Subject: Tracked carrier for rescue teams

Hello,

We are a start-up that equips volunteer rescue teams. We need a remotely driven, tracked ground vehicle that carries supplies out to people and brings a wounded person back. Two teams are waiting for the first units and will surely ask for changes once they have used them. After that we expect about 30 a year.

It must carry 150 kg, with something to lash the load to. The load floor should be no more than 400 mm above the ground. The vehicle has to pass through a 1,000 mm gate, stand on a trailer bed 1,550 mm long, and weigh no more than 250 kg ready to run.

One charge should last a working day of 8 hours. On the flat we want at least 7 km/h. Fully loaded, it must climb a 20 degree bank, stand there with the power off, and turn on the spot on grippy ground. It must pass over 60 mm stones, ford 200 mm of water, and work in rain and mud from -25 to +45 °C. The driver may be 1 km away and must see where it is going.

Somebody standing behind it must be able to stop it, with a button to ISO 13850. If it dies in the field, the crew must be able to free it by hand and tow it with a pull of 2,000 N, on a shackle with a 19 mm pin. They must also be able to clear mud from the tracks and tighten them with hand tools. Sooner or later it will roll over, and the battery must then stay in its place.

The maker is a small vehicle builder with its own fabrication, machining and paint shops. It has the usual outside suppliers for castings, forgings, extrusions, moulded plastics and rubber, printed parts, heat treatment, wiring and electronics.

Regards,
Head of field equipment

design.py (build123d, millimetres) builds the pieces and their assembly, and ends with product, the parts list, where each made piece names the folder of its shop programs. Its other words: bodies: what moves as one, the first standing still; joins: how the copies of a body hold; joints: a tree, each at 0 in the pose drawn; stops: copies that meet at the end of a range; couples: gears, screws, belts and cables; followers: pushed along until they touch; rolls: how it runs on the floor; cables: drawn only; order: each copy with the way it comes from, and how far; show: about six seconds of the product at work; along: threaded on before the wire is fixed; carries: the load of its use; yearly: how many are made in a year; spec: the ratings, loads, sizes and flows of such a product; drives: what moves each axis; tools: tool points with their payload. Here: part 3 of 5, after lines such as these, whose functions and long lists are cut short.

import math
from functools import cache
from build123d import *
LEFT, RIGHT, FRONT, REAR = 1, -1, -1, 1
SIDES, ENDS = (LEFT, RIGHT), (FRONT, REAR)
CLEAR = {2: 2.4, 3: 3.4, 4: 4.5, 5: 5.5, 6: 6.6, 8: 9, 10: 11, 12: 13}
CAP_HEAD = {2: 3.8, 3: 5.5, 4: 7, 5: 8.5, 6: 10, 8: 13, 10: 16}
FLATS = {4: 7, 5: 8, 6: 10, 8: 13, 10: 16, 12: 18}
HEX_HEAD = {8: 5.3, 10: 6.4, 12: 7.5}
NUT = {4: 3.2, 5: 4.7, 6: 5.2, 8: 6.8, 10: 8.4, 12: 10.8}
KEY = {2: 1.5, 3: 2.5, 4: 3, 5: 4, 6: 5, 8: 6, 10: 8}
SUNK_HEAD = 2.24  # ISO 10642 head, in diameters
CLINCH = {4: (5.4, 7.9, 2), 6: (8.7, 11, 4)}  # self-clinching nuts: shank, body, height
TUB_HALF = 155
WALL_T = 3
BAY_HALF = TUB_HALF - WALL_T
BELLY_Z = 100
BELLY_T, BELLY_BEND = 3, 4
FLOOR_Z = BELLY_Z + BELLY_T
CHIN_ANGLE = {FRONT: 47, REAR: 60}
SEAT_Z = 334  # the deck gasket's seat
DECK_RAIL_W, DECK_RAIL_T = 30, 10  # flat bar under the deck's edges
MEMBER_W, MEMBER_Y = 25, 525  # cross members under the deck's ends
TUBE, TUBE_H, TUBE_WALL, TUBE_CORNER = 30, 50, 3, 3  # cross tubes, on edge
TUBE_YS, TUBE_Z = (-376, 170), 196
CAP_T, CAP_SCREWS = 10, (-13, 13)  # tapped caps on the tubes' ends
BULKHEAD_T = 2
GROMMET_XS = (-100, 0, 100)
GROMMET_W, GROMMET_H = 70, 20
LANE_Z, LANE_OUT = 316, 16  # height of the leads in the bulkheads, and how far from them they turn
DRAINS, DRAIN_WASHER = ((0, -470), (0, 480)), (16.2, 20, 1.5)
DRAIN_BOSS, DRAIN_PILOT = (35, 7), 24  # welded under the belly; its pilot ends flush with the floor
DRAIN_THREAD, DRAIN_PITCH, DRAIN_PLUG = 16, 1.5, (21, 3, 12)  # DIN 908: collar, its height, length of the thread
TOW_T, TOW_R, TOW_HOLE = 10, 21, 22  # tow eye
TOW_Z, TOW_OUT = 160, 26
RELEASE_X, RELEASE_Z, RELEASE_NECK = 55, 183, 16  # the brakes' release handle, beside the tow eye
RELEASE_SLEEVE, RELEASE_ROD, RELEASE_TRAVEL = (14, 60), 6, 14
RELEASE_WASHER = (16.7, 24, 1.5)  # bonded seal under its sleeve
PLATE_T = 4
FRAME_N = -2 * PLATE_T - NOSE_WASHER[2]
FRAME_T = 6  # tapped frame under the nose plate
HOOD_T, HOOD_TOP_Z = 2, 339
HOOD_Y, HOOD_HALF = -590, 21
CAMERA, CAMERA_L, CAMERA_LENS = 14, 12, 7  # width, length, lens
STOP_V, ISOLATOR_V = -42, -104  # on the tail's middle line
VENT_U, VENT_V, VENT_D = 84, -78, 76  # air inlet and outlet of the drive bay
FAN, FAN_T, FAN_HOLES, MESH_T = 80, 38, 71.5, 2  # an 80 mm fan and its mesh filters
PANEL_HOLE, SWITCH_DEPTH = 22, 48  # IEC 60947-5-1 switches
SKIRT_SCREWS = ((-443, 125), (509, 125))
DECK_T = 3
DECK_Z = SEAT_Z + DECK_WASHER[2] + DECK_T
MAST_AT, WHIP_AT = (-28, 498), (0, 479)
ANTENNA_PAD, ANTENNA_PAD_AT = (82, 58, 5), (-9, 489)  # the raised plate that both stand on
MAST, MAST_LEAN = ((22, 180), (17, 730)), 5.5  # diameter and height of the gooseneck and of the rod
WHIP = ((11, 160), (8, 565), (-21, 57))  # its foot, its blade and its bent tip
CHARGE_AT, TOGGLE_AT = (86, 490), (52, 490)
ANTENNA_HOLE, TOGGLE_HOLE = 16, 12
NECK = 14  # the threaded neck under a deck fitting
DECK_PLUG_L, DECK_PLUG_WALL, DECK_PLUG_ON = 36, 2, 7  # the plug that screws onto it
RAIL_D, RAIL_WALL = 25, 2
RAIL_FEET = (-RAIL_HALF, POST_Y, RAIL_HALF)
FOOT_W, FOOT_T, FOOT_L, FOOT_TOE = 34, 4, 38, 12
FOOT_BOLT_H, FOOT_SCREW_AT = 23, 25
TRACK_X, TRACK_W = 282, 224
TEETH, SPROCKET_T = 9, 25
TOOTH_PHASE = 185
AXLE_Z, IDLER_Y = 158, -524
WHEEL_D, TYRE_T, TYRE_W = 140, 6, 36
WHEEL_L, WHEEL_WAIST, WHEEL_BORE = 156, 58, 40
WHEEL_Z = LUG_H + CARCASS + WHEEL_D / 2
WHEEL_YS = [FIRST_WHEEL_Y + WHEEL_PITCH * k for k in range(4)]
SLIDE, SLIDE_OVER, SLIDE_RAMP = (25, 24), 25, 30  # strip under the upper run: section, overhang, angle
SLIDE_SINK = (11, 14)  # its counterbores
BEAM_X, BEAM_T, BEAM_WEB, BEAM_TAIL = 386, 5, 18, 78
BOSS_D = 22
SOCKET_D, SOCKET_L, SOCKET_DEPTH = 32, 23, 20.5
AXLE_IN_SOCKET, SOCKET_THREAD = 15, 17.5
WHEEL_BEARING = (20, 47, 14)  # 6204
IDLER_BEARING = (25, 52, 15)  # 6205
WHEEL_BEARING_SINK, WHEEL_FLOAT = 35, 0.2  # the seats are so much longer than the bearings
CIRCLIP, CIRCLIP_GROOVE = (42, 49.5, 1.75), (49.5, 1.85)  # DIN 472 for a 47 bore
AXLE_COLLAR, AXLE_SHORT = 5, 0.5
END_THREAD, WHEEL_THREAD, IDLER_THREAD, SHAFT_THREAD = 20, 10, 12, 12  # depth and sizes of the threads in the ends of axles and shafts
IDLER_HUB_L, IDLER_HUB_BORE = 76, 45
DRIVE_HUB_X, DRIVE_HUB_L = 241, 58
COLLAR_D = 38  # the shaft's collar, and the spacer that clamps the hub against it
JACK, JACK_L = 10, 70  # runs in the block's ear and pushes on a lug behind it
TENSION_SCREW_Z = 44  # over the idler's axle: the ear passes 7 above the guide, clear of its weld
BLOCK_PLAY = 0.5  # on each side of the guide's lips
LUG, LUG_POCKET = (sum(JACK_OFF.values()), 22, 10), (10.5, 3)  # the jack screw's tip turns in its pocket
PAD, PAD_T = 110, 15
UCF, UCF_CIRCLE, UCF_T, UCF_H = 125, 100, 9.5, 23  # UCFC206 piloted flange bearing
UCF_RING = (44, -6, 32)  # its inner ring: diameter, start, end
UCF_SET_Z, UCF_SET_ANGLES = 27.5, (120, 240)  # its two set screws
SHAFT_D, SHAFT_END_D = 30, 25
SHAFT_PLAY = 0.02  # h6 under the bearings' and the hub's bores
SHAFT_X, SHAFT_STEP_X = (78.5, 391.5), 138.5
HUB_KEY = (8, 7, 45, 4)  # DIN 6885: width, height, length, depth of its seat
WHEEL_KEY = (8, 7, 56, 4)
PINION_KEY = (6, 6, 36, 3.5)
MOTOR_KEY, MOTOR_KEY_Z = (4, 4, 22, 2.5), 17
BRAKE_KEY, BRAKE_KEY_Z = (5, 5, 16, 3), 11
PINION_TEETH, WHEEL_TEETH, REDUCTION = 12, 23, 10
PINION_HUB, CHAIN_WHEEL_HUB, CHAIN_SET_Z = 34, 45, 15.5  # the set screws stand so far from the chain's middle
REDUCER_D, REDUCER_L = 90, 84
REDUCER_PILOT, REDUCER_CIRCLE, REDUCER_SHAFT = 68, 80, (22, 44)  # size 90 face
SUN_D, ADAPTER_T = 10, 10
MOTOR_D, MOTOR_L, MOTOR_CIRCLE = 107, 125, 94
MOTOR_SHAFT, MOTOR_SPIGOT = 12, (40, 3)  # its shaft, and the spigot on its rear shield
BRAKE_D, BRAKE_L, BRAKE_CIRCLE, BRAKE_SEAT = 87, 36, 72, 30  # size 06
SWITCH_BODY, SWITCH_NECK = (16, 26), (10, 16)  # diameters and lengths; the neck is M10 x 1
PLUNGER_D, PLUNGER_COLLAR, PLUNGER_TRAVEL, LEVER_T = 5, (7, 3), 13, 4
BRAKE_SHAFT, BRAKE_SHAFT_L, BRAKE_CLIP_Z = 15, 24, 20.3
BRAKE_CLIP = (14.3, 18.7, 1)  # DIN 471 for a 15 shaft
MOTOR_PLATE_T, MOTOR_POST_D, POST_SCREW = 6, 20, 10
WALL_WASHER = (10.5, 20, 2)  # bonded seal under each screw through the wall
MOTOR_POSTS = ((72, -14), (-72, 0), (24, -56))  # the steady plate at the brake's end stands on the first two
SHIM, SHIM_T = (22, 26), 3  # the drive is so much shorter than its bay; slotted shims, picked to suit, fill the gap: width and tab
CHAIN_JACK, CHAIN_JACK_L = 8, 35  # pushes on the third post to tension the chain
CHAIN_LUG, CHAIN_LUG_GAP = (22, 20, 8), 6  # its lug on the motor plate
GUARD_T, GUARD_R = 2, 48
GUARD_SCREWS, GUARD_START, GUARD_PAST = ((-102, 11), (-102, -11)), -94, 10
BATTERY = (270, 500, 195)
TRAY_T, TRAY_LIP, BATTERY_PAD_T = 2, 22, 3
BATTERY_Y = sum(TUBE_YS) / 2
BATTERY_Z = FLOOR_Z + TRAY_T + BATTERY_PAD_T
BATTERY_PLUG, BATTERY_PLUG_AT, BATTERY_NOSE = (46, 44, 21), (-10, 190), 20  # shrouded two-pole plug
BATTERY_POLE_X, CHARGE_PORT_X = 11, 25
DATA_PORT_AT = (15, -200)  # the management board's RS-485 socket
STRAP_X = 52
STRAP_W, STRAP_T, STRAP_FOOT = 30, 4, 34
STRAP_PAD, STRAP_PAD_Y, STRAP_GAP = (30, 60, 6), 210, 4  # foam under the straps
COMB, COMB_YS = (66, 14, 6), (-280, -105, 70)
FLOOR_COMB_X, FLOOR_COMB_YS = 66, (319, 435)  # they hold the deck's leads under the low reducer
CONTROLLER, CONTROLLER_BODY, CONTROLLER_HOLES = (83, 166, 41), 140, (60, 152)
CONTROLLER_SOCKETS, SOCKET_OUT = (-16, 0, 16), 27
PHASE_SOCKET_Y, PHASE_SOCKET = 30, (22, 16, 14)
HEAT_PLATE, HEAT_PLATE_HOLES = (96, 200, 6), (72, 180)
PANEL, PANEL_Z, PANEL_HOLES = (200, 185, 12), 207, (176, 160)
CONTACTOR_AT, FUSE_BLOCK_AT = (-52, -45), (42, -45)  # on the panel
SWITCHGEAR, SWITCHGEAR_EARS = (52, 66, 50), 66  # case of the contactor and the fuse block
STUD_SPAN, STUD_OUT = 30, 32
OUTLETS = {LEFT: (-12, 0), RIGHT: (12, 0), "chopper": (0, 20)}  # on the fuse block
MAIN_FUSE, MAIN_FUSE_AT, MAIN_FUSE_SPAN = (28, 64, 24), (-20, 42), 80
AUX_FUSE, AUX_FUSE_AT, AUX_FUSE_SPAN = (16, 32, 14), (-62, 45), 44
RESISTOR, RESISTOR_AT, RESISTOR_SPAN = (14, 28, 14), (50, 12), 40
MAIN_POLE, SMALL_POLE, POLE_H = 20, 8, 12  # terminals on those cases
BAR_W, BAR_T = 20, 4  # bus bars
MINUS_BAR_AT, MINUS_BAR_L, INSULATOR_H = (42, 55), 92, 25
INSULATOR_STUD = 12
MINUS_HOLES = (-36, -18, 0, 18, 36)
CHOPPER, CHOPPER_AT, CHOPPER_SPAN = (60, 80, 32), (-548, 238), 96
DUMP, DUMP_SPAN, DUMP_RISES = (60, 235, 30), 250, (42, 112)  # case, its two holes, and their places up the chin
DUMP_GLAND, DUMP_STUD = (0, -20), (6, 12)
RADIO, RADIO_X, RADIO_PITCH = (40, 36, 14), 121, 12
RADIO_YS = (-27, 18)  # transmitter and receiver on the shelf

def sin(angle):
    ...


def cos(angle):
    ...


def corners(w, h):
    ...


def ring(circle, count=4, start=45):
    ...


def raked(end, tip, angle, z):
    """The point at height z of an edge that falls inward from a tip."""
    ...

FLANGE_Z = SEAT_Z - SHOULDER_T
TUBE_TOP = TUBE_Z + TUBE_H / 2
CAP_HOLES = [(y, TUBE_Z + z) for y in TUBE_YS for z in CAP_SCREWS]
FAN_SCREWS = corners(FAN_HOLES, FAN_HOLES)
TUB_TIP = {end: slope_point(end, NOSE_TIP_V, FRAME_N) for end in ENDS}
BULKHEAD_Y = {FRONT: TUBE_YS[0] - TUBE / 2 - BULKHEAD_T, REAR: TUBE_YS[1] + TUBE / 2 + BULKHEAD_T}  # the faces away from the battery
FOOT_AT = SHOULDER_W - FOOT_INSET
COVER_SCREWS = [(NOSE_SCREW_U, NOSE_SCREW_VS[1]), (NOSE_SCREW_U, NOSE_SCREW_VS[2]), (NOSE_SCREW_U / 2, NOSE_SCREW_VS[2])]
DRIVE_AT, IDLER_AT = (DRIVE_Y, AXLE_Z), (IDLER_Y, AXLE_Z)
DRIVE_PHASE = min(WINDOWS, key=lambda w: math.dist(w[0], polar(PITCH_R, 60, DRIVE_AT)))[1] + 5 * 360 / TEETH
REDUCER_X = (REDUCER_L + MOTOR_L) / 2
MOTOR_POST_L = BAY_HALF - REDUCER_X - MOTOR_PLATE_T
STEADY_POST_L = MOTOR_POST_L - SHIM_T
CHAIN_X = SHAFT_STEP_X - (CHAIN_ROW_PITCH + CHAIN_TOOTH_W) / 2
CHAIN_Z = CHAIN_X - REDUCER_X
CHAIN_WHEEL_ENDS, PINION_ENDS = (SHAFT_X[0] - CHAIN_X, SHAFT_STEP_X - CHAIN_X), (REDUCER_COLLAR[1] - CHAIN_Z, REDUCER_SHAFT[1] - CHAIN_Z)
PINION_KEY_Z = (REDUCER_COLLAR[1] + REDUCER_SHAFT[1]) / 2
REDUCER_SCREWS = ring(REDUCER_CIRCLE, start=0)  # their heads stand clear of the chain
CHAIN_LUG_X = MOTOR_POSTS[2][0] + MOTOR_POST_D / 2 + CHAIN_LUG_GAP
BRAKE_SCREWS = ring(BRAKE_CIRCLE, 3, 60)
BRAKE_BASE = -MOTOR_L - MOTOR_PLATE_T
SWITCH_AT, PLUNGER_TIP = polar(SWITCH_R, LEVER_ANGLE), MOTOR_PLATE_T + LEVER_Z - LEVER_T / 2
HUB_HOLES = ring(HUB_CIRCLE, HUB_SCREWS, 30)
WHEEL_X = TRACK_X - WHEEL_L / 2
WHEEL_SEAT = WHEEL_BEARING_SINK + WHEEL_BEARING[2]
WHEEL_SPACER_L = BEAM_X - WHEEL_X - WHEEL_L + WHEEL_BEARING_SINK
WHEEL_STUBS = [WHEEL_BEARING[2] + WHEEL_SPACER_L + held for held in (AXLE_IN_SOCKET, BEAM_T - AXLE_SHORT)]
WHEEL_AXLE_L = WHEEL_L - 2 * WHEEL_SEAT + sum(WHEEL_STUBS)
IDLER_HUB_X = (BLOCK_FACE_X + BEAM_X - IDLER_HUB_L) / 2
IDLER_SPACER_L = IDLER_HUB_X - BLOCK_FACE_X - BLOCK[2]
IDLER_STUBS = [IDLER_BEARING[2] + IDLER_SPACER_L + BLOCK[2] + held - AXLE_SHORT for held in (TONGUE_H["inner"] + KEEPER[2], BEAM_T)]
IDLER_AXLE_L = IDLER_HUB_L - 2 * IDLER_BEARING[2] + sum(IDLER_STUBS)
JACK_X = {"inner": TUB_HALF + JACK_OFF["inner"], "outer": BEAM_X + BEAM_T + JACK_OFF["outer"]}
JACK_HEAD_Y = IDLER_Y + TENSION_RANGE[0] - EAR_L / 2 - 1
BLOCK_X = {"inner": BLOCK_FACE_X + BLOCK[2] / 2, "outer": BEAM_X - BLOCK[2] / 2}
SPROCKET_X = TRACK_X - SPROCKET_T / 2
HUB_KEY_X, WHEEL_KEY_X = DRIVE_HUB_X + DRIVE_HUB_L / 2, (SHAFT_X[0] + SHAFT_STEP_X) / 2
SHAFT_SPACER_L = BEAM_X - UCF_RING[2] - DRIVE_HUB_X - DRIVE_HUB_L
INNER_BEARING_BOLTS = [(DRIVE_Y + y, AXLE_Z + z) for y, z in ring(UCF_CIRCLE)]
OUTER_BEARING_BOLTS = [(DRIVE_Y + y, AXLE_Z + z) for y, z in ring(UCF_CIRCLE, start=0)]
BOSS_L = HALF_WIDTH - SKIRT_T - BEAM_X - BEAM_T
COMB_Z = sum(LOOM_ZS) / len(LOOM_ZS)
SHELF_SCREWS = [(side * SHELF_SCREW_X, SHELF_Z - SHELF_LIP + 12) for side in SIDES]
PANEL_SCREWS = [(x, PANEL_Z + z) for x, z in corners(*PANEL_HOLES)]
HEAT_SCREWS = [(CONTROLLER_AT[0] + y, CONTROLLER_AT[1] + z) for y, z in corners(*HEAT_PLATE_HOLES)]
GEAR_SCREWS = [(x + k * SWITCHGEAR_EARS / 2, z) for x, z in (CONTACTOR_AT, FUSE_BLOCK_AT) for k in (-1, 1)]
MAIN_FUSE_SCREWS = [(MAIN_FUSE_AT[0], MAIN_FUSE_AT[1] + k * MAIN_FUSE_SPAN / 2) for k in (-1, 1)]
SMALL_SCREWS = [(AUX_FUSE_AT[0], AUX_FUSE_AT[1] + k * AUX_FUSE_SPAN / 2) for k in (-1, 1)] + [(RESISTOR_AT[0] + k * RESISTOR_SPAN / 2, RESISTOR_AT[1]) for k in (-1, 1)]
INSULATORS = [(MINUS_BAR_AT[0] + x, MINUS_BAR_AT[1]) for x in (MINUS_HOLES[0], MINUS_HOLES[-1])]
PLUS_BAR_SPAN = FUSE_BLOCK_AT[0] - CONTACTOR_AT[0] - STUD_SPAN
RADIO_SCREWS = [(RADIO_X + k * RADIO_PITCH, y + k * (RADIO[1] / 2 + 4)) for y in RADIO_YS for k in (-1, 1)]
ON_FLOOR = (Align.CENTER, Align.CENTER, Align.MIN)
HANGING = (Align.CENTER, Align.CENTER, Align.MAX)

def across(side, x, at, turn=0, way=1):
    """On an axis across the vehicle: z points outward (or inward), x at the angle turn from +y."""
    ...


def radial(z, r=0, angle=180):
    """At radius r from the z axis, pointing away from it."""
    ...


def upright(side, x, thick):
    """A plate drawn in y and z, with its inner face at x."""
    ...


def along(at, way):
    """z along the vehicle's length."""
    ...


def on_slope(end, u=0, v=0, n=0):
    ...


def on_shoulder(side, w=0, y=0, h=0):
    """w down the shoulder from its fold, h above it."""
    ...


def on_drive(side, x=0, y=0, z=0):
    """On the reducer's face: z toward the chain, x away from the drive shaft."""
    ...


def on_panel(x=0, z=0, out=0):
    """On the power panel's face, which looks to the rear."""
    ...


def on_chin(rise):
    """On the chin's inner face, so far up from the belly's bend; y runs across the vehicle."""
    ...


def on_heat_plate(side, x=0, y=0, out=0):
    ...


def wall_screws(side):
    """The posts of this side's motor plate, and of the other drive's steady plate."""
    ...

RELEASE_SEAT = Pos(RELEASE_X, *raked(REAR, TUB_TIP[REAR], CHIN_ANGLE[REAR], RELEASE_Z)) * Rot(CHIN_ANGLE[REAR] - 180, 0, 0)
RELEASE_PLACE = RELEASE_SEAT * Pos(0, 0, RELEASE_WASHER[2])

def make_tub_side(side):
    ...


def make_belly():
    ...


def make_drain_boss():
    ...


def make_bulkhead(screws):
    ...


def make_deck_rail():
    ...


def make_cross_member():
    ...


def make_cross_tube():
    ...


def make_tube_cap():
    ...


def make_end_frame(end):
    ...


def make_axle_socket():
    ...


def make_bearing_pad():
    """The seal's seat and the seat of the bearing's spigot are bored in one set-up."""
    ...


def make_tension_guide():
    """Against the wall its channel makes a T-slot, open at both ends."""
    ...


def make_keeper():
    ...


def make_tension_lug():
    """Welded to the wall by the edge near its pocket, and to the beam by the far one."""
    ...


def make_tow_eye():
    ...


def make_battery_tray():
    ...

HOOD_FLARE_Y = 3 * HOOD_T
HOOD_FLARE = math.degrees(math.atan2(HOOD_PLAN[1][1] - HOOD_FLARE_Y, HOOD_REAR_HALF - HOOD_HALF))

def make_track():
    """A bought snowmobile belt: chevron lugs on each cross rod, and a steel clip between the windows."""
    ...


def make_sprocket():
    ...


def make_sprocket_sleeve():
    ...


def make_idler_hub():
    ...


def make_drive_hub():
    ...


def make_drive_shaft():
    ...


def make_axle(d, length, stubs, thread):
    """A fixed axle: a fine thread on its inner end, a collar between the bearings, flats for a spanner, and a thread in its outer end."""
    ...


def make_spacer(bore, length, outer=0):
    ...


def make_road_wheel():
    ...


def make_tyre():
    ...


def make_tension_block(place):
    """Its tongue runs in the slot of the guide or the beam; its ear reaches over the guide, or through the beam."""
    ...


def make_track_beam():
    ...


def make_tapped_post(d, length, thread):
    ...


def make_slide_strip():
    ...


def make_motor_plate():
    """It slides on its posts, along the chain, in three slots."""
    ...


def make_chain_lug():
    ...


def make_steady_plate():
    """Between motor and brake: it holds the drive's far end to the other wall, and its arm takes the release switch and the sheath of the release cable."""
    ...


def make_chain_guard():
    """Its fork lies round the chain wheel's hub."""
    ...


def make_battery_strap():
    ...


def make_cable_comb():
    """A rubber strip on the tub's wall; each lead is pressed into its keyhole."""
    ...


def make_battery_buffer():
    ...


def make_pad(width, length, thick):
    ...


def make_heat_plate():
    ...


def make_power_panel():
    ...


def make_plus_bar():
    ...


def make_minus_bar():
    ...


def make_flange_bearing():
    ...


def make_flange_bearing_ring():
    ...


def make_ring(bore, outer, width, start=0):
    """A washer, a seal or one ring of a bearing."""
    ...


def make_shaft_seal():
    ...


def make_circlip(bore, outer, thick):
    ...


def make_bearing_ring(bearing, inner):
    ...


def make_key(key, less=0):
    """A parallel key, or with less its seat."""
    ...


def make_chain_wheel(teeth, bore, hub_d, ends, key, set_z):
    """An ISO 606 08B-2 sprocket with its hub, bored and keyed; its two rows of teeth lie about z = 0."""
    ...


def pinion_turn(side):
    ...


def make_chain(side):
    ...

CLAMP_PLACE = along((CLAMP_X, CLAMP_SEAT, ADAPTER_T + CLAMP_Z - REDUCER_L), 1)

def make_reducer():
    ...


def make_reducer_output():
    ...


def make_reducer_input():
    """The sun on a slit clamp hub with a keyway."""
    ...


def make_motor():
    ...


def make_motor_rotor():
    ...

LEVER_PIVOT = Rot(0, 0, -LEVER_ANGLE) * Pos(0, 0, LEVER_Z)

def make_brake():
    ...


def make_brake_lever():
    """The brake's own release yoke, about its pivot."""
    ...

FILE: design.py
def make_brake_disc():
    with BuildPart() as disc:
        with Locations((0, 0, 2.2)):
            Cylinder(30, 7.6, align=ON_FLOOR)
            Cylinder(13, 18, align=ON_FLOOR)
        Hole((BRAKE_SHAFT + SHAFT_PLAY) / 2)
        Box(BRAKE_SHAFT / 2 + BRAKE_KEY[1] - BRAKE_KEY[3] + 0.3, BRAKE_KEY[0], BRAKE_L, align=(Align.MIN, Align.CENTER, Align.MIN), mode=Mode.SUBTRACT)
    return disc.part


def make_release_switch():
    """Its shoulder seats on the steady plate at z = 0, and its neck points to the brake's lever."""
    (body_d, body_l), (neck_d, neck_l) = SWITCH_BODY, SWITCH_NECK
    with BuildPart() as switch:
        Cylinder(body_d / 2, body_l, align=HANGING)
        Cylinder(neck_d / 2, neck_l, align=ON_FLOOR)
        chamfer(switch.edges().sort_by(Axis.Z)[-1], 0.5)
        Cylinder(PLUNGER_D / 2 + 0.05, neck_l, align=ON_FLOOR, mode=Mode.SUBTRACT)
        Cylinder(PLUNGER_COLLAR[0] / 2 + 0.1, PLUNGER_TRAVEL + PLUNGER_COLLAR[1], align=HANGING, mode=Mode.SUBTRACT)
    return switch.part


def make_release_plunger():
    """It rests on the lever, and opens the contact in its first 3 mm, before the brake lifts."""
    with BuildPart() as plunger:
        Cylinder(PLUNGER_D / 2, PLUNGER_TIP, align=ON_FLOOR)
        fillet(plunger.edges().sort_by(Axis.Z)[-1], 2)
        Cylinder(PLUNGER_COLLAR[0] / 2, PLUNGER_COLLAR[1], align=HANGING)
    return plunger.part


def make_shim():
    """Its slot points to -x, and its tab to +x."""
    width, tab = SHIM
    with BuildPart() as shim:
        with BuildSketch():
            with Locations((tab, 0)):
                RectangleRounded(tab + width / 2, width, 2, align=(Align.MAX, Align.CENTER))
            SlotCenterPoint((-width / 2, 0), (0, 0), CLEAR[POST_SCREW], mode=Mode.SUBTRACT)
        extrude(amount=SHIM_T)
    return shim.part


def make_drain_plug():
    collar_d, collar_h, length = DRAIN_PLUG
    with BuildPart() as plug:
        Cylinder(DRAIN_THREAD / 2, length, align=HANGING)
        chamfer(plug.edges().sort_by(Axis.Z)[0], 1)
        Cylinder(collar_d / 2, collar_h, align=ON_FLOOR)
        with BuildSketch(Plane.XY.offset(collar_h)):
            RegularPolygon(8 / 2, 6, major_radius=False)
        extrude(amount=-7.5, mode=Mode.SUBTRACT)
    return plug.part


PLUG_H = LANE_Z - BATTERY_Z - BATTERY[2]


def battery_plug_nose():
    with BuildPart() as nose:
        Box(BATTERY_PLUG[0] - 6, BATTERY_NOSE, BATTERY_PLUG[2] - 6, align=(Align.CENTER, Align.MAX, Align.CENTER))
    return nose.part


def make_battery_plug():
    with BuildPart() as plug:
        Box(*BATTERY_PLUG, align=(Align.CENTER, Align.MIN, Align.CENTER))
        fillet(plug.edges().filter_by(Axis.Y), 3)
        add(battery_plug_nose())
    return plug.part


def make_battery():
    with BuildPart() as battery:
        Box(*BATTERY, align=ON_FLOOR)
        fillet(battery.edges().filter_by(Axis.Z), 8)
        for x, width in ((BATTERY_PLUG_AT[0], BATTERY_PLUG[0]), (CHARGE_PORT_X, 14)):
            with Locations((x, BATTERY_PLUG_AT[1], BATTERY[2])):
                Box(width, 40, PLUG_H + BATTERY_PLUG[2] / 2, align=(Align.CENTER, Align.MAX, Align.MIN))  # power socket, and the management board's charging socket
        with Locations((*DATA_PORT_AT, BATTERY[2])):
            Box(14, 24, PLUG_H + 7, align=(Align.CENTER, Align.MIN, Align.MIN))
        with Locations((*BATTERY_PLUG_AT, BATTERY[2] + PLUG_H)):
            add(battery_plug_nose(), mode=Mode.SUBTRACT)
        with Locations(*[(side * 100, 0, BATTERY[2]) for side in SIDES]):
            Box(30, 120, 50, mode=Mode.SUBTRACT)  # grips
    return battery.part


def make_controller():
    width, length, height = CONTROLLER
    with BuildPart() as controller:
        Box(width, length, 3, align=ON_FLOOR)
        Box(width, CONTROLLER_BODY, height, align=ON_FLOOR)
        with Locations(*[(side * width / 2, 0, z) for side in SIDES for z in (10, 18, 26, 34)]):
            Box(8, CONTROLLER_BODY, 3, mode=Mode.SUBTRACT)  # cooling ribs
        with Locations(*[(x, CONTROLLER_BODY / 2, SOCKET_OUT) for x in CONTROLLER_SOCKETS]):
            Box(12, 16, 12)  # supply and control sockets
        with Locations((0, PHASE_SOCKET_Y, height), (0, 0, height)):
            Box(*PHASE_SOCKET, align=ON_FLOOR)  # phase and Hall plugs, angled
        with Locations(*corners(*CONTROLLER_HOLES)):
            Hole(CLEAR[5] / 2)
    return controller.part


def make_switchgear(studs, outlets=()):
    """The contactor or the fuse block: M8 studs on top, a socket or outlets in front."""
    width, height, depth = SWITCHGEAR
    with BuildPart() as gear:
        Box(width, height, depth, align=ON_FLOOR)
        fillet(gear.edges().filter_by(Axis.Y).group_by(Axis.Z)[-1], 6)
        Box(SWITCHGEAR_EARS + 12, 16, 4, align=ON_FLOOR)
        with Locations(*[along((x, height / 2, STUD_OUT), 1) for x in studs]):
            Cylinder(4, 15, align=ON_FLOOR)
        with Locations(*[(*at, depth) for at in outlets]):
            Cylinder(5, 6, align=ON_FLOOR)
        with GridLocations(SWITCHGEAR_EARS, 0, 2, 1):
            Hole(CLEAR[5] / 2)
    return gear.part


def make_eared_case(size, span, hole, poles=()):
    """A fuse holder, resistor, chopper or converter: a case on a base with two holes along y, and poles on top."""
    with BuildPart() as case:
        Box(*size, align=ON_FLOOR)
        Box(size[0], span + 2 * hole + 2, 3, align=ON_FLOOR)
        with Locations(*[(*at, size[2]) for at in poles]):
            Cylinder(min(size[0] / 3, 5), POLE_H, align=ON_FLOOR)
        with GridLocations(0, span, 1, 2):
            Hole(CLEAR[hole] / 2)
    return case.part


def make_radio():
    with BuildPart() as radio:
        Box(*RADIO, align=ON_FLOOR)
        ears = [(x - RADIO_X, y - RADIO_YS[0]) for x, y in RADIO_SCREWS[:2]]
        with Locations(*ears):
            Box(12, 8, 2, align=ON_FLOOR)
        with Locations(*[(x, 0, RADIO[2]) for x in (-RADIO_PITCH, 0, RADIO_PITCH)]):
            Cylinder(4, 6, align=ON_FLOOR)  # aerial, supply and signal sockets
        with Locations(*ears):
            Hole(CLEAR[4] / 2)
    return radio.part


def make_insulator():
    with BuildPart() as insulator:
        with BuildSketch():
            RegularPolygon(9, 6, major_radius=False)
        extrude(amount=INSULATOR_H)
        Cylinder(3, INSULATOR_STUD, align=HANGING)
        with Locations((0, 0, INSULATOR_H)):
            Cylinder(3, 11, align=HANGING, mode=Mode.SUBTRACT)
    return insulator.part


def make_grommet():
    with BuildPart() as grommet:
        with BuildSketch():
            SlotOverall(GROMMET_W, GROMMET_H)
        extrude(amount=BULKHEAD_T)
        with BuildSketch(Plane.XY.offset(-2), Plane.XY.offset(BULKHEAD_T)):
            SlotOverall(GROMMET_W + 3, GROMMET_H + 3)
        extrude(amount=2)
        with BuildSketch():
            SlotOverall(GROMMET_W - 5, GROMMET_H - 5)
        extrude(amount=10, both=True, mode=Mode.SUBTRACT)
    return grommet.part


def make_camera():
    with BuildPart() as camera:
        Box(CAMERA, CAMERA, CAMERA_L, align=HANGING)
        Cylinder(5.5, CAMERA_LENS, align=ON_FLOOR)
        with Locations(*[across(side, CAMERA / 2, (0, -CAMERA_L / 2)) for side in SIDES]):
            Cylinder(1, 4, align=HANGING, mode=Mode.SUBTRACT)
    return camera.part


def make_mast_antenna():
    (base_d, base_h), (d, height) = MAST
    with BuildPart() as antenna:
        Cylinder(ANTENNA_HOLE / 2, NECK + DECK_T + ANTENNA_PAD[2], align=HANGING)
        Cylinder(13, 14, align=ON_FLOOR)
        with Locations(Pos(0, 0, 10) * Rot(0, -MAST_LEAN, 0)):
            Cylinder(base_d / 2, base_h - 10, align=ON_FLOOR)  # the gooseneck, as it is set by hand
            Cylinder(d / 2, height - 10, align=ON_FLOOR)
        fillet(antenna.edges().filter_by(GeomType.CIRCLE).sort_by(Axis.Z)[-1], 5)
    return antenna.part


def make_whip_antenna():
    (base_d, base_h), (width, height), (tip_x, tip_z) = WHIP
    with BuildPart() as antenna:
        Cylinder(ANTENNA_HOLE / 2, NECK + DECK_T + ANTENNA_PAD[2], align=HANGING)
        Cylinder(11, 10, align=ON_FLOOR)
        Cylinder(base_d / 2, base_h, align=ON_FLOOR)
        with BuildSketch(Plane.XZ):
            Polygon((-width / 2, 0), (width / 2, 0), (width / 2, height), (tip_x + 1, height + tip_z), (tip_x - 1, height + tip_z), (-width / 2, height), align=None)
        extrude(amount=2, both=True)
    return antenna.part


def make_charging_socket():
    with BuildPart() as socket:
        Cylinder(ANTENNA_HOLE / 2, NECK + DECK_T, align=HANGING)
        Cylinder(13, 5, align=ON_FLOOR)
        Cylinder(10, 38, align=ON_FLOOR)
        with Locations((0, 0, 36)):
            Cylinder(11, 12, align=ON_FLOOR)  # screw cap
    return socket.part


def make_toggle():
    with BuildPart() as toggle:
        Cylinder(TOGGLE_HOLE / 2, NECK + DECK_T, align=HANGING)
        Cylinder(14, 2, align=ON_FLOOR)  # sealing collar
        with BuildSketch():
            RegularPolygon(9.5, 6, major_radius=False)
        extrude(amount=8)
        Cylinder(6, 24, align=ON_FLOOR)
        Cylinder(3, 42, align=ON_FLOOR)
        with Locations((0, 0, 42)):
            Sphere(6)
    return toggle.part


def make_stop_button():
    with BuildPart() as button:
        Cylinder(PANEL_HOLE / 2, SWITCH_DEPTH, align=HANGING)
        Cylinder(15, 14, align=ON_FLOOR)
        with Locations((0, 0, 14)):
            Cylinder(20, 14, align=ON_FLOOR)
        fillet(button.edges().sort_by(Axis.Z)[-1], 8)
    return button.part

def make_deck_plug(neck):
    """Its coupling ring screws onto a deck fitting's neck."""
    with BuildPart() as plug:
        Cylinder(neck / 2 + DECK_PLUG_WALL, DECK_PLUG_L / 2, align=ON_FLOOR)
        Cylinder(neck / 2 - 1, DECK_PLUG_L, align=ON_FLOOR)
        Cylinder(neck / 2, DECK_PLUG_ON + 1, align=ON_FLOOR, mode=Mode.SUBTRACT)
    return plug.part


def make_fan():
    with BuildPart() as fan:
        with BuildSketch():
            RectangleRounded(FAN, FAN, 4)
        extrude(amount=FAN_T)
        Hole(VENT_D / 2)
        Cylinder(17, FAN_T, align=ON_FLOOR)
        with Locations((0, 0, FAN_T)), PolarLocations(0, 2, angular_range=180):
            Box(FAN, 4, 4, align=HANGING)
        with Locations(*FAN_SCREWS):
            Hole(CLEAR[4] / 2)
    return fan.part


def make_fan_filter():
    with BuildPart() as mesh:
        with BuildSketch():
            RectangleRounded(FAN, FAN, 4)
            for y in range(-30, 31, 6):
                with Locations((0, y)):
                    SlotOverall(math.sqrt(VENT_D**2 - (2 * y) ** 2) - 4, 5, mode=Mode.SUBTRACT)
        extrude(amount=MESH_T)
        with Locations(*FAN_SCREWS):
            Hole(CLEAR[4] / 2)
    return mesh.part


def make_release_sleeve():
    d, length = RELEASE_SLEEVE
    with BuildPart() as sleeve:
        with BuildSketch():
            RegularPolygon(22 / 2, 6, major_radius=False)
        extrude(amount=5)
        Cylinder(RELEASE_NECK / 2, NECK, align=HANGING)
        Cylinder(d / 2, length, align=HANGING)
        Hole(RELEASE_ROD / 2 + 0.05)
        with Locations((0, 0, 8 - length)):
            Cylinder(5, 10 + RELEASE_TRAVEL, align=ON_FLOOR, mode=Mode.SUBTRACT)
    return sleeve.part


def make_release_handle():
    """Pulled out it lifts both brakes, and a quarter turn locks it there."""
    grip, end = 26, 8 - RELEASE_SLEEVE[1]
    with BuildPart() as handle:
        with Locations((0, 0, end)):
            Cylinder(RELEASE_ROD / 2, grip - end, align=ON_FLOOR)
            Cylinder(4.9, 10, align=ON_FLOOR)
        with Locations(Pos(0, 0, grip) * Rot(0, 90, 0)):
            Cylinder(5, 60)
        fillet(handle.faces().filter_by(Axis.X).edges(), 3)
    return handle.part


def make_isolator():
    """Its neck comes up through the tail plate, with the key in it."""
    with BuildPart() as isolator:
        Cylinder(26, 34, align=HANGING)
        Cylinder(PANEL_HOLE / 2, 20, align=ON_FLOOR)
        with Locations((0, 0, 20)):
            Box(6, 20, 18, align=ON_FLOOR)
        with Locations((-13, 0, -34), (13, 0, -34)):
            Cylinder(5, 20, align=HANGING)
    return isolator.part


# Fasteners: a screw's origin is on the face that bears, and its shank points to -z
@cache
def make_screw(kind, d, length):
    with BuildPart() as screw:
        Cylinder(d / 2, length, align=HANGING)
        chamfer(screw.edges().sort_by(Axis.Z)[0], min(0.6, 0.12 * d))
        if kind == "ISO4762":
            top, key = d, KEY[d]
            Cylinder(CAP_HEAD[d] / 2, d, align=ON_FLOOR)
            chamfer(screw.edges().sort_by(Axis.Z)[-1], 0.09 * d)
        elif kind == "ISO7380":
            top, key, r = 0.55 * d, 0.6 * d, {4: 3.8, 5: 4.75, 6: 5.25, 8: 7, 10: 8.75}[d]
            with BuildSketch(Plane.XZ):
                with BuildLine():
                    Polyline((0.4 * d, top), (0, top), (0, 0), (r, 0), (r, 0.08 * d))
                    RadiusArc((r, 0.08 * d), (0.4 * d, top), -r)
                make_face()
            revolve(axis=Axis.Z)
        elif kind == "ISO10642":
            top, key = 0, 0.6 * d
            Cone(d / 2, SUNK_HEAD * d / 2, (SUNK_HEAD - 1) * d / 2, align=HANGING)
        elif kind == "ISO4026":
            top, key = 0, d / 2
        else:
            key = 0
            with BuildSketch():
                RegularPolygon(FLATS[d] / 2, 6, major_radius=False)
            extrude(amount=HEX_HEAD[d])
        if key:
            with BuildSketch(Plane.XY.offset(top)):
                RegularPolygon(key / 2, 6, major_radius=False)
            extrude(amount=-0.4 * d, mode=Mode.SUBTRACT)
    return screw.part


@cache
def make_nut(d, height, flats=0, collar=0):
    with BuildPart() as nut:
        with BuildSketch():
            RegularPolygon((flats or FLATS[d]) / 2, 6, major_radius=False)
        extrude(amount=height)
        if collar:
            Cylinder(0.46 * FLATS[d], height + collar, align=ON_FLOOR)
        Hole(d / 2)
    return nut.part


def make_clinch_nut(d):
    shank, body, height = CLINCH[d]
    with BuildPart() as nut:
        Cylinder(body / 2, height, align=ON_FLOOR)
        Cylinder(shank / 2, 0.9, align=HANGING)
        Hole(d / 2)
    return nut.part


def make_pin(d, length):
    with BuildPart() as pin:
        Cylinder(d / 2, length, align=ON_FLOOR)
        chamfer(pin.edges().filter_by(GeomType.CIRCLE).sort_by(Axis.Z)[-1], 0.5)
    return pin.part


def each(piece, places):
    return [place * piece for place in places]


def on_foot(side, y, way=1):
    """Against a rail's leg, y pointing away from it."""
    return on_shoulder(side, FOOT_AT, y) * Rot(0, 0, 90 - 90 * way) * Pos(0, RAIL_D / 2, 0)


def on_cheek(side):
    heading = Vector(side * cos(HOOD_FLARE), sin(HOOD_FLARE), 0)
    return Plane((side * HOOD_HALF, HOOD_Y + HOOD_FLARE_Y, HOOD_TOP_Z - HOOD_T), heading, heading.cross(Vector(0, 0, 1))).offset(-HOOD_T * (side == LEFT)).location


def on_reducer_shaft(side):
    return on_drive(side) * Rot(0, 0, pinion_turn(side))


def on_drive_shaft(side, x):
    return across(side, x, DRIVE_AT, DRIVE_PHASE)


FLIP = Rot(180, 0, 0)
FLAPS = [(end, side) for side in SIDES for end in ENDS]
AXLES = [(side, (y, WHEEL_Z)) for side in SIDES for y in WHEEL_YS]
FEET = [(side, y) for side in SIDES for y in RAIL_FEET]
JACKS = [(side * x, JACK_HEAD_Y, AXLE_Z + TENSION_SCREW_Z) for side in SIDES for x in JACK_X.values()]
JACK_WAYS = (1, -1, -1, 1)  # from each lug's near edge to its far one
TOW_AT = raked(REAR, TUB_TIP[REAR], CHIN_ANGLE[REAR], TOW_Z)
TOW_RIB = Pos(0, *TOW_AT) * Rot(CHIN_ANGLE[REAR] - 90, 0, 0) * Pos(0, -BELLY_T - MEMBER_W / 2, DECK_RAIL_T / 2)  # backs the tow eye from wall to wall
SPROCKETS = [across(side, SPROCKET_X, at, phase) for side in SIDES for at, phase in ((DRIVE_AT, DRIVE_PHASE), (IDLER_AT, TOOTH_PHASE))]
FLANGE_BEARINGS = [place for side in SIDES for place in (across(side, TUB_HALF + PAD_T, DRIVE_AT), across(side, BEAM_X, DRIVE_AT, 45, -1))]
FLANGE_RINGS = [place for side in SIDES for place in (across(side, TUB_HALF + PAD_T, DRIVE_AT, 240), across(side, BEAM_X, DRIVE_AT, 240, -1))]
SHAFT_ENDS = [across(side, BEAM_X - UCF_RING[1], DRIVE_AT) for side in SIDES]
RING_SET_SCREWS = [place * radial(UCF_SET_Z, (SHAFT_D - SHAFT_PLAY) / 2 + 6, angle) for place in FLANGE_RINGS[::2] for angle in UCF_SET_ANGLES]  # the outer rings are clamped endwise instead
CIRCLIPS = [across(side, TRACK_X + way * (WHEEL_L / 2 - WHEEL_BEARING_SINK), at, way=way) for side, at in AXLES for way in (-1, 1)]
WHEEL_BEARINGS = [across(side, WHEEL_X + x, at) for side, at in AXLES for x in (WHEEL_BEARING_SINK, WHEEL_L - WHEEL_SEAT)]
IDLER_BEARINGS = [across(side, IDLER_HUB_X + x, IDLER_AT) for side in SIDES for x in (0, IDLER_HUB_L - IDLER_BEARING[2])]
AXLE_ENDS = [across(side, BEAM_X + BEAM_T, at) for side, at in AXLES]
IDLER_ENDS = [across(side, BEAM_X + BEAM_T, IDLER_AT) for side in SIDES]
TUBE_ENDS = [across(side, BEAM_X + BEAM_T, (y, TUBE_Z)) for side in SIDES for y in TUBE_YS]
BEAM_SCREWS = [across(side, BEAM_X + BEAM_T, at) for side in SIDES for at in CAP_HOLES]
MOTORS = [on_drive(side, z=-REDUCER_L) for side in SIDES]
BRAKES = [motor * Pos(0, 0, BRAKE_BASE) * FLIP for motor in MOTORS]
RELEASE_SWITCHES = [motor * Pos(*SWITCH_AT, -MOTOR_L) * FLIP for motor in MOTORS]
# Each drive's posts, on the inner faces of its plates: three toward its own wall, which place it, and two shimmed ones toward the other
POSTS = [place for side in SIDES for place in [on_drive(side, *post) for post in MOTOR_POSTS] + [on_drive(side, *post, -2 * REDUCER_X) * FLIP for post in MOTOR_POSTS[:2]]]
POST_FEET = [post * Pos(0, 0, MOTOR_PLATE_T) for post in POSTS]
WALL_POSTS = [foot * Pos(0, 0, MOTOR_POST_L + WALL_T) for foot in POST_FEET]
SHIMS = [across(-side, BAY_HALF - SHIM_T, at, 90) for side in SIDES for at in wall_screws(-side)[len(MOTOR_POSTS):]]
DUMPS, CHOPPER_PLACE = [on_chin(rise) for rise in DUMP_RISES], across(LEFT, BAY_HALF, CHOPPER_AT, way=-1)
DUMP_STUDS = [place * Pos(0, end * span / 2, 0) for place, span in zip([*DUMPS, CHOPPER_PLACE], (DUMP_SPAN, DUMP_SPAN, CHOPPER_SPAN)) for end in ENDS]
DRAIN_SEATS = [Pos(*at, BELLY_Z - DRAIN_BOSS[1]) * FLIP for at in DRAINS]
CHAIN_LUGS = [on_drive(side, CHAIN_LUG_X, MOTOR_POSTS[2][1], MOTOR_PLATE_T + CHAIN_LUG[0] / 2) * Rot(0, 90, 0) for side in SIDES]
STRAP_STUDS = [Pos(side * STRAP_X, y, TUBE_TOP) for side in SIDES for y in TUBE_YS]
RAIL_NUTS = [on_foot(side, y, -1) * along((0, FOOT_T, FOOT_BOLT_H), 1) for side, y in FEET]
GEAR_TOP = CONTACTOR_AT[1] + SWITCHGEAR[1] / 2
GEAR_STUD_XS = (CONTACTOR_AT[0] - STUD_SPAN / 2, CONTACTOR_AT[0] + STUD_SPAN / 2, FUSE_BLOCK_AT[0] - STUD_SPAN / 2)
GEAR_STUDS = [Location(on_panel(x, GEAR_TOP, STUD_OUT).position) for x in GEAR_STUD_XS]
UNDER_DECK = [Pos(*at, DECK_Z - DECK_T) * FLIP for at in (MAST_AT, WHIP_AT, CHARGE_AT, TOGGLE_AT)]
DECK_PLUGS = [place * Pos(0, 0, NECK - DECK_PLUG_ON) for place in UNDER_DECK]
STOP_PLACE, ISOLATOR_PLACE = on_slope(REAR, 0, STOP_V, -PLATE_T), on_slope(REAR, 0, ISOLATOR_V, -2 * PLATE_T)
INLET, OUTLET_VENT = [on_slope(REAR, side * VENT_U, VENT_V, -PLATE_T) for side in SIDES]
FILTERS = [vent * Pos(0, 0, -PLATE_T) * FLIP for vent in (INLET, OUTLET_VENT)]
FAN_PLACE = FILTERS[0] * Pos(0, 0, MESH_T)
BATTERY_PLUG_PLACE = Pos(BATTERY_PLUG_AT[0], BATTERY_Y + BATTERY_PLUG_AT[1], LANE_Z)
COMBS = [Plane((side * BAY_HALF, y, COMB_Z), (0, 0, 1), (0, -side, 0)).location for side in SIDES for y in COMB_YS] + [along((FLOOR_COMB_X, y + COMB[2], FLOOR_Z), -1) for y in FLOOR_COMB_YS]
COVER_PLACES = [on_slope(FRONT, side * u, v, PLATE_T) for side in SIDES for u, v in COVER_SCREWS]

if __name__ == "__main__":
    washer8, washer10 = make_ring(8.4, 16, 1.6), make_ring(10.5, 20, 2)
    lock_nut = {d: make_nut(d, NUT[d], collar=max(0.3 * d, 1.8)) for d in NUT}
    assembly = Compound(children=[
        Location() * make_belly(),  # Belly-1
        upright(LEFT, BAY_HALF, WALL_T) * make_tub_side(LEFT),  # Tub side left-1
        upright(RIGHT, BAY_HALF, WALL_T) * make_tub_side(RIGHT),  # Tub side right-1
        along((0, BULKHEAD_Y[FRONT] + BULKHEAD_T, 0), -1) * make_bulkhead(SHELF_SCREWS),  # Front bulkhead-1
        along((0, BULKHEAD_Y[REAR], 0), -1) * make_bulkhead(PANEL_SCREWS),  # Rear bulkhead-1
        *each(make_cross_tube(), [Pos(0, y, TUBE_Z) for y in TUBE_YS]),  # Cross tube
        *each(make_tube_cap(), [end * Pos(0, 0, -BEAM_T - CAP_T) for end in TUBE_ENDS]),  # Tube cap
        *each(make_deck_rail(), [Rot(0, 0, 90 - 90 * side) * Pos(TUB_HALF, 0, FLANGE_Z) for side in SIDES]),  # Deck rail
        *each(make_cross_member(), [Pos(0, end * MEMBER_Y, SEAT_Z) for end in ENDS] + [TOW_RIB]),  # Cross member
        on_slope(FRONT, n=FRAME_N - FRAME_T) * make_end_frame(FRONT),  # Nose frame-1
        on_slope(REAR, n=FRAME_N - FRAME_T) * make_end_frame(REAR),  # Tail frame-1
        *each(make_axle_socket(), [across(side, TUB_HALF, at) for side, at in AXLES]),  # Axle socket
        *each(make_bearing_pad(), [across(side, TUB_HALF, DRIVE_AT) for side in SIDES]),  # Bearing pad
        *each(make_tension_guide(), [across(side, TUB_HALF, IDLER_AT) for side in SIDES]),  # Tension guide
        *each(make_tension_lug(), [Plane(at, (way, 0, 0), (0, 1, 0)).offset(JACK_L - LUG_POCKET[1]).location for at, way in zip(JACKS, JACK_WAYS)]),  # Tension lug
        across(LEFT, -TOW_T / 2, TOW_AT, CHIN_ANGLE[REAR] - 90) * make_tow_eye(),  # Tow eye-1
        Pos(0, BATTERY_Y, FLOOR_Z) * make_battery_tray(),  # Battery tray-1
        *each(make_pin(8, 16), STRAP_STUDS),  # Strap stud
        *each(make_pin(*DUMP_STUD), DUMP_STUDS),  # Chopper stud
        *each(make_drain_boss(), [Pos(*at, BELLY_Z) for at in DRAINS]),  # Drain boss
        *each(make_ring(*DRAIN_WASHER), DRAIN_SEATS),  # Drain washer
        *each(make_drain_plug(), [seat * Pos(0, 0, DRAIN_WASHER[2]) for seat in DRAIN_SEATS]),  # Drain plug

        *each(make_shaft_seal(), [across(side, TUB_HALF, DRIVE_AT) for side in SIDES]),  # Shaft seal
        *each(make_flange_bearing(), FLANGE_BEARINGS),  # Flange bearing
        *each(make_flange_bearing_ring(), FLANGE_RINGS),  # Flange bearing ring
        *each(make_screw("ISO4026", 6, 6), RING_SET_SCREWS),  # Bearing set screw
        *each(make_screw("ISO4762", 10, 20), [across(side, TUB_HALF + PAD_T + UCF_T, at) for side in SIDES for at in INNER_BEARING_BOLTS]),  # Bearing screw
        *each(make_screw("ISO4762", 10, 30), [across(side, BEAM_X - UCF_T, at, way=-1) for side in SIDES for at in OUTER_BEARING_BOLTS]),  # Bearing bolt
        *each(lock_nut[10], [across(side, BEAM_X + BEAM_T, at) for side in SIDES for at in OUTER_BEARING_BOLTS]),  # Bearing nut
        *each(make_drive_shaft(), [on_drive_shaft(side, SHAFT_X[0]) for side in SIDES]),  # Drive shaft
        *each(make_key(HUB_KEY), [on_drive_shaft(side, HUB_KEY_X) * Pos(SHAFT_D / 2 - HUB_KEY[3], 0, 0) for side in SIDES]),  # Hub key
        *each(make_key(WHEEL_KEY), [on_drive_shaft(side, WHEEL_KEY_X) * Pos(SHAFT_END_D / 2 - WHEEL_KEY[3], 0, 0) for side in SIDES]),  # Chain wheel key
        *each(make_drive_hub(), [on_drive_shaft(side, DRIVE_HUB_X) for side in SIDES]),  # Drive hub
        *each(make_spacer(SHAFT_D, SHAFT_SPACER_L, COLLAR_D), [on_drive_shaft(side, DRIVE_HUB_X + DRIVE_HUB_L) for side in SIDES]),  # Shaft spacer
        *each(make_ring(13.5, 44, 4), SHAFT_ENDS),  # Shaft washer
        *each(make_screw("ISO4017", 12, 20), [end * Pos(0, 0, 4) for end in SHAFT_ENDS]),  # Shaft screw
        *each(make_sprocket(), SPROCKETS),  # Sprocket
        *each(make_sprocket_sleeve(), [place * Pos(at) for place in SPROCKETS for at in HUB_HOLES]),  # Sprocket sleeve
        *each(washer8, [place * Pos(*at, SPROCKET_T) for place in SPROCKETS for at in HUB_HOLES]),  # Sprocket washer
        *each(make_screw("ISO4762", 8, 35), [place * Pos(*at, SPROCKET_T + 1.6) for place in SPROCKETS for at in HUB_HOLES]),  # Sprocket screw
        *each(make_chain_wheel(WHEEL_TEETH, SHAFT_END_D, CHAIN_WHEEL_HUB, CHAIN_WHEEL_ENDS, WHEEL_KEY, -CHAIN_SET_Z), [on_drive_shaft(side, CHAIN_X) for side in SIDES]),  # Chain wheel
        *each(make_screw("ISO4026", 6, 10), [on_drive_shaft(side, CHAIN_X) * radial(-CHAIN_SET_Z, (SHAFT_END_D - SHAFT_PLAY) / 2 + 10) for side in SIDES]),  # Chain wheel set screw

        *each(make_road_wheel(), [across(side, WHEEL_X, at) for side, at in AXLES]),  # Road wheel
        *each(make_tyre(), [across(side, WHEEL_X + x, at) for side, at in AXLES for x in (TYRE_W / 2, WHEEL_L - TYRE_W / 2)]),  # Tyre
        *each(make_bearing_ring(WHEEL_BEARING, inner=False), WHEEL_BEARINGS),  # Wheel bearing
        *each(make_bearing_ring(WHEEL_BEARING, inner=True), WHEEL_BEARINGS),  # Wheel bearing ring
        *each(make_circlip(*CIRCLIP), CIRCLIPS),  # Circlip
        *each(make_axle(WHEEL_BEARING[0], WHEEL_AXLE_L, WHEEL_STUBS, WHEEL_THREAD), [across(side, TUB_HALF + SOCKET_L - AXLE_IN_SOCKET, at) for side, at in AXLES]),  # Wheel axle
        *each(make_spacer(WHEEL_BEARING[0], WHEEL_SPACER_L), [across(side, x, at) for side, at in AXLES for x in (TUB_HALF + SOCKET_L, BEAM_X - WHEEL_SPACER_L)]),  # Wheel spacer
        *each(make_idler_hub(), [across(side, IDLER_HUB_X, IDLER_AT, TOOTH_PHASE) for side in SIDES]),  # Idler hub
        *each(make_bearing_ring(IDLER_BEARING, inner=False), IDLER_BEARINGS),  # Idler bearing
        *each(make_bearing_ring(IDLER_BEARING, inner=True), IDLER_BEARINGS),  # Idler bearing ring
        *each(make_axle(IDLER_BEARING[0], IDLER_AXLE_L, IDLER_STUBS, IDLER_THREAD), [across(side, BEAM_X + BEAM_T - AXLE_SHORT - IDLER_AXLE_L, IDLER_AT) for side in SIDES]),  # Idler axle
        *each(make_spacer(IDLER_BEARING[0], IDLER_SPACER_L), [across(side, x, IDLER_AT) for side in SIDES for x in (IDLER_HUB_X - IDLER_SPACER_L, IDLER_HUB_X + IDLER_HUB_L)]),  # Idler spacer
        *each(make_keeper(), [across(side, TUB_HALF + BLOCK_PLAY, IDLER_AT) for side in SIDES]),  # Keeper
        *each(make_tension_block("inner"), [across(side, BLOCK_X["inner"], IDLER_AT, 90 + 90 * side, -1) for side in SIDES]),  # Inner block
        *each(make_tension_block("outer"), [across(side, BLOCK_X["outer"], IDLER_AT, 90 - 90 * side) for side in SIDES]),  # Outer block
        *each(make_screw("ISO4762", JACK, JACK_L), [along(at, -1) for at in JACKS]),  # Jack screw
        *each(make_slide_strip(), [Pos(side * TRACK_X, BATTERY_Y, TUBE_TOP) for side in SIDES]),  # Slide strip
        *each(make_screw("ISO4762", 6, 70), [Pos(side * TRACK_X, y, TUBE_TOP + SLIDE[1] - SLIDE_SINK[1]) for side in SIDES for y in TUBE_YS]),  # Strip screw
        *each(lock_nut[6], [Pos(side * TRACK_X, y, TUBE_TOP - TUBE_H) * FLIP for side in SIDES for y in TUBE_YS]),  # Strip nut
        *each(make_track(), [Pos(side * TRACK_X, 0, 0) for side in SIDES]),  # Track
        *each(make_track_beam(), [upright(side, BEAM_X, BEAM_T) for side in SIDES]),  # Track beam
        *each(make_tapped_post(BOSS_D, BOSS_L, 10), [across(side, BEAM_X + BEAM_T, at) for side in SIDES for at in SKIRT_SCREWS]),  # Skirt boss
        *each(washer10, BEAM_SCREWS),  # Beam washer
        *each(make_screw("ISO4017", 10, 20), [end * Pos(0, 0, 2) for end in BEAM_SCREWS]),  # Beam screw
        *each(make_ring(10.5, 34, 3), AXLE_ENDS),  # Axle washer
        *each(make_screw("ISO4017", 10, 20), [end * Pos(0, 0, 3) for end in AXLE_ENDS]),  # Axle screw
        *each(make_ring(13.5, 44, 4), IDLER_ENDS),  # Idler washer
        *each(make_screw("ISO4017", 12, 20), [end * Pos(0, 0, 4) for end in IDLER_ENDS]),  # Idler screw

        *each(make_motor_plate(), [on_drive(side) for side in SIDES]),  # Motor plate
        *each(make_chain_lug(), CHAIN_LUGS),  # Chain lug
        *each(make_screw("ISO4017", CHAIN_JACK, CHAIN_JACK_L), [lug * Pos(0, 0, CHAIN_JACK_L - CHAIN_LUG_GAP) for lug in CHAIN_LUGS]),  # Chain jack
        *each(make_nut(CHAIN_JACK, NUT[CHAIN_JACK]), [lug * Pos(0, 0, CHAIN_LUG[2]) for lug in CHAIN_LUGS]),  # Chain jack nut
        *each(make_steady_plate(), [motor * Pos(0, 0, BRAKE_BASE) for motor in MOTORS]),  # Steady plate
        *each(make_tapped_post(MOTOR_POST_D, MOTOR_POST_L, POST_SCREW), POST_FEET[:3] + POST_FEET[5:8]),  # Motor post
        *each(make_tapped_post(MOTOR_POST_D, STEADY_POST_L, POST_SCREW), POST_FEET[3:5] + POST_FEET[8:]),  # Steady post
        *each(make_shim(), SHIMS),  # Post shim
        *each(washer10, [post * FLIP for post in POSTS]),  # Post washer
        *each(make_screw("ISO4017", POST_SCREW, 20), [post * FLIP * Pos(0, 0, 2) for post in POSTS]),  # Post screw
        *each(make_ring(*WALL_WASHER), WALL_POSTS),  # Wall washer
        *each(make_screw("ISO4017", POST_SCREW, 20), [post * Pos(0, 0, WALL_WASHER[2]) for post in WALL_POSTS]),  # Wall screw
        *each(make_chain_guard(), [on_drive(side, z=-GUARD_T) for side in SIDES]),  # Chain guard
        *each(make_screw("ISO4762", 5, 8), [on_drive(side, *at, -GUARD_T) * FLIP for side in SIDES for at in GUARD_SCREWS]),  # Guard screw
        *each(make_reducer(), [on_drive(side) for side in SIDES]),  # Reducer
        *each(make_reducer_output(), [on_reducer_shaft(side) for side in SIDES]),  # Reducer output
        *each(make_reducer_input(), [on_drive(side) for side in SIDES]),  # Reducer input
        *each(make_screw("ISO4762", 6, 16), [on_drive(side, *at, MOTOR_PLATE_T) for side in SIDES for at in REDUCER_SCREWS]),  # Reducer screw
        *each(make_key(PINION_KEY), [on_reducer_shaft(side) * Pos(REDUCER_SHAFT[0] / 2 - PINION_KEY[3], 0, PINION_KEY_Z) for side in SIDES]),  # Pinion key
        *each(make_chain_wheel(PINION_TEETH, REDUCER_SHAFT[0], PINION_HUB, PINION_ENDS, PINION_KEY, CHAIN_SET_Z), [on_reducer_shaft(side) * Pos(0, 0, CHAIN_Z) for side in SIDES]),  # Pinion
        *each(make_screw("ISO4026", 6, 6), [on_reducer_shaft(side) * radial(CHAIN_Z + CHAIN_SET_Z, REDUCER_SHAFT[0] / 2 + 6) for side in SIDES]),  # Pinion set screw
        on_drive(LEFT, z=CHAIN_Z) * make_chain(LEFT),  # Left chain-1
        on_drive(RIGHT, z=CHAIN_Z) * make_chain(RIGHT),  # Right chain-1
        *each(make_motor(), MOTORS),  # Motor
        *each(make_motor_rotor(), MOTORS),  # Motor rotor
        *each(make_screw("ISO4762", 5, 20), [motor * Pos(*at, ADAPTER_T) for motor in MOTORS for at in ring(MOTOR_CIRCLE)]),  # Motor screw
        *each(make_key(MOTOR_KEY), [motor * Pos(MOTOR_SHAFT / 2 - MOTOR_KEY[3], 0, MOTOR_KEY_Z) for motor in MOTORS]),  # Motor key
        *each(make_screw("ISO4762", 5, 12), [on_drive(side) * CLAMP_PLACE for side in SIDES]),  # Input clamp screw
        *each(make_key(BRAKE_KEY), [brake * Pos(BRAKE_SHAFT / 2 - BRAKE_KEY[3], 0, BRAKE_KEY_Z) for brake in BRAKES]),  # Brake key
        *each(make_brake(), BRAKES),  # Brake
        *each(make_brake_disc(), BRAKES),  # Brake disc
        *each(make_brake_lever(), [brake * LEVER_PIVOT for brake in BRAKES]),  # Brake lever
        *each(make_circlip(*BRAKE_CLIP), [brake * Pos(0, 0, BRAKE_CLIP_Z) * Rot(0, 0, 180) for brake in BRAKES]),  # Brake clip
        *each(make_screw("ISO4762", 4, 45), [brake * Pos(*at, BRAKE_SEAT) for brake in BRAKES for at in BRAKE_SCREWS]),  # Brake screw
        *each(make_release_switch(), RELEASE_SWITCHES),  # Release switch
        *each(make_release_plunger(), RELEASE_SWITCHES),  # Release plunger
        RELEASE_PLACE * make_release_sleeve(),  # Release sleeve-1
        RELEASE_PLACE * make_release_handle(),  # Release handle-1
        RELEASE_SEAT * make_ring(*RELEASE_WASHER),  # Release washer-1
        RELEASE_SEAT * Pos(0, 0, -BELLY_T) * FLIP * make_nut(RELEASE_NECK, 5, 22),  # Release nut-1

        Pos(0, BATTERY_Y, FLOOR_Z + TRAY_T) * make_pad(*BATTERY[:2], BATTERY_PAD_T),  # Battery pad-1

        *each(make_battery_buffer(), [Pos(0, y - end * TUBE / 2, TUBE_Z) * Rot(0, 0, 90 + 90 * end) for y, end in zip(TUBE_YS, ENDS)]),  # Battery buffer
        Pos(0, BATTERY_Y, BATTERY_Z) * make_battery(),  # Battery-1
        BATTERY_PLUG_PLACE * make_battery_plug(),  # Battery plug-1
        *each(make_battery_strap(), [Pos(side * STRAP_X, BATTERY_Y, TUBE_TOP) for side in SIDES]),  # Battery strap
        *each(make_pad(*STRAP_PAD), [Pos(side * STRAP_X, BATTERY_Y + end * STRAP_PAD_Y, BATTERY_Z + BATTERY[2] + STRAP_GAP) * FLIP for side in SIDES for end in ENDS]),  # Strap pad
        *each(lock_nut[8], [stud * Pos(0, 0, STRAP_T) for stud in STRAP_STUDS]),  # Strap nut
        *each(make_cable_comb(), COMBS),  # Cable comb
        *each(make_grommet(), [along((x, y, LANE_Z), -1) for y in (BULKHEAD_Y[FRONT] + BULKHEAD_T, BULKHEAD_Y[REAR]) for x in GROMMET_XS]),  # Grommet
        *each(make_heat_plate(), [on_heat_plate(side, out=-HEAT_PLATE[2]) for side in SIDES]),  # Heat plate
        *each(make_screw("ISO7380", 5, 8), [across(side, TUB_HALF, at) for side in SIDES for at in HEAT_SCREWS]),  # Heat plate screw
        *each(make_controller(), [on_heat_plate(side) for side in SIDES]),  # Motor controller
        *each(make_screw("ISO4762", 5, 8), [on_heat_plate(side, *at, 3) for side in SIDES for at in corners(*CONTROLLER_HOLES)]),  # Controller screw
        on_panel(out=-PANEL[2]) * make_power_panel(),  # Power panel-1
        *each(make_screw("ISO4762", 6, 14), [along((x, BULKHEAD_Y[REAR] - BULKHEAD_T, z), -1) for x, z in PANEL_SCREWS]),  # Panel screw
        on_panel(*CONTACTOR_AT) * make_switchgear((-STUD_SPAN / 2, STUD_SPAN / 2), [(0, 0)]),  # Contactor-1
        on_panel(*FUSE_BLOCK_AT) * make_switchgear((STUD_SPAN / 2,), OUTLETS.values()),  # Fuse block-1
        on_panel(*MAIN_FUSE_AT) * make_eared_case(MAIN_FUSE, MAIN_FUSE_SPAN, 5, [(0, -MAIN_POLE), (0, MAIN_POLE)]),  # Main fuse-1
        on_panel(*AUX_FUSE_AT) * make_eared_case(AUX_FUSE, AUX_FUSE_SPAN, 4, [(0, -SMALL_POLE), (0, SMALL_POLE)]),  # Converter fuse-1
        on_panel(*RESISTOR_AT) * Rot(0, 0, 90) * make_eared_case(RESISTOR, RESISTOR_SPAN, 4, [(0, -SMALL_POLE), (0, SMALL_POLE)]),  # Precharge resistor-1
        *each(make_screw("ISO4762", 5, 14), [on_panel(*at, 4) for at in GEAR_SCREWS] + [on_panel(*at, 3) for at in MAIN_FUSE_SCREWS]),  # Switchgear screw
        *each(make_screw("ISO4762", 4, 12), [on_panel(*at, 3) for at in SMALL_SCREWS]),  # Holder screw
        GEAR_STUDS[1] * Pos(PLUS_BAR_SPAN / 2, 0, 0) * make_plus_bar(),  # Plus bar-1
        *each(make_nut(8, NUT[8]), [stud * Pos(0, 0, z) for stud, z in zip(GEAR_STUDS, (0, BAR_T, BAR_T))]),  # Terminal nut
        *each(make_insulator(), [on_panel(*at) for at in INSULATORS]),  # Insulator
        on_panel(*MINUS_BAR_AT, INSULATOR_H) * make_minus_bar(),  # Minus bar-1
        *each(make_screw("ISO4762", 6, 12), [on_panel(MINUS_BAR_AT[0] + x, MINUS_BAR_AT[1], INSULATOR_H + BAR_T) for x in MINUS_HOLES]),  # Terminal screw
        *each(lock_nut[6], [on_panel(MINUS_BAR_AT[0] + x, MINUS_BAR_AT[1], INSULATOR_H) * FLIP for x in MINUS_HOLES[1:-1]]),  # Bar nut
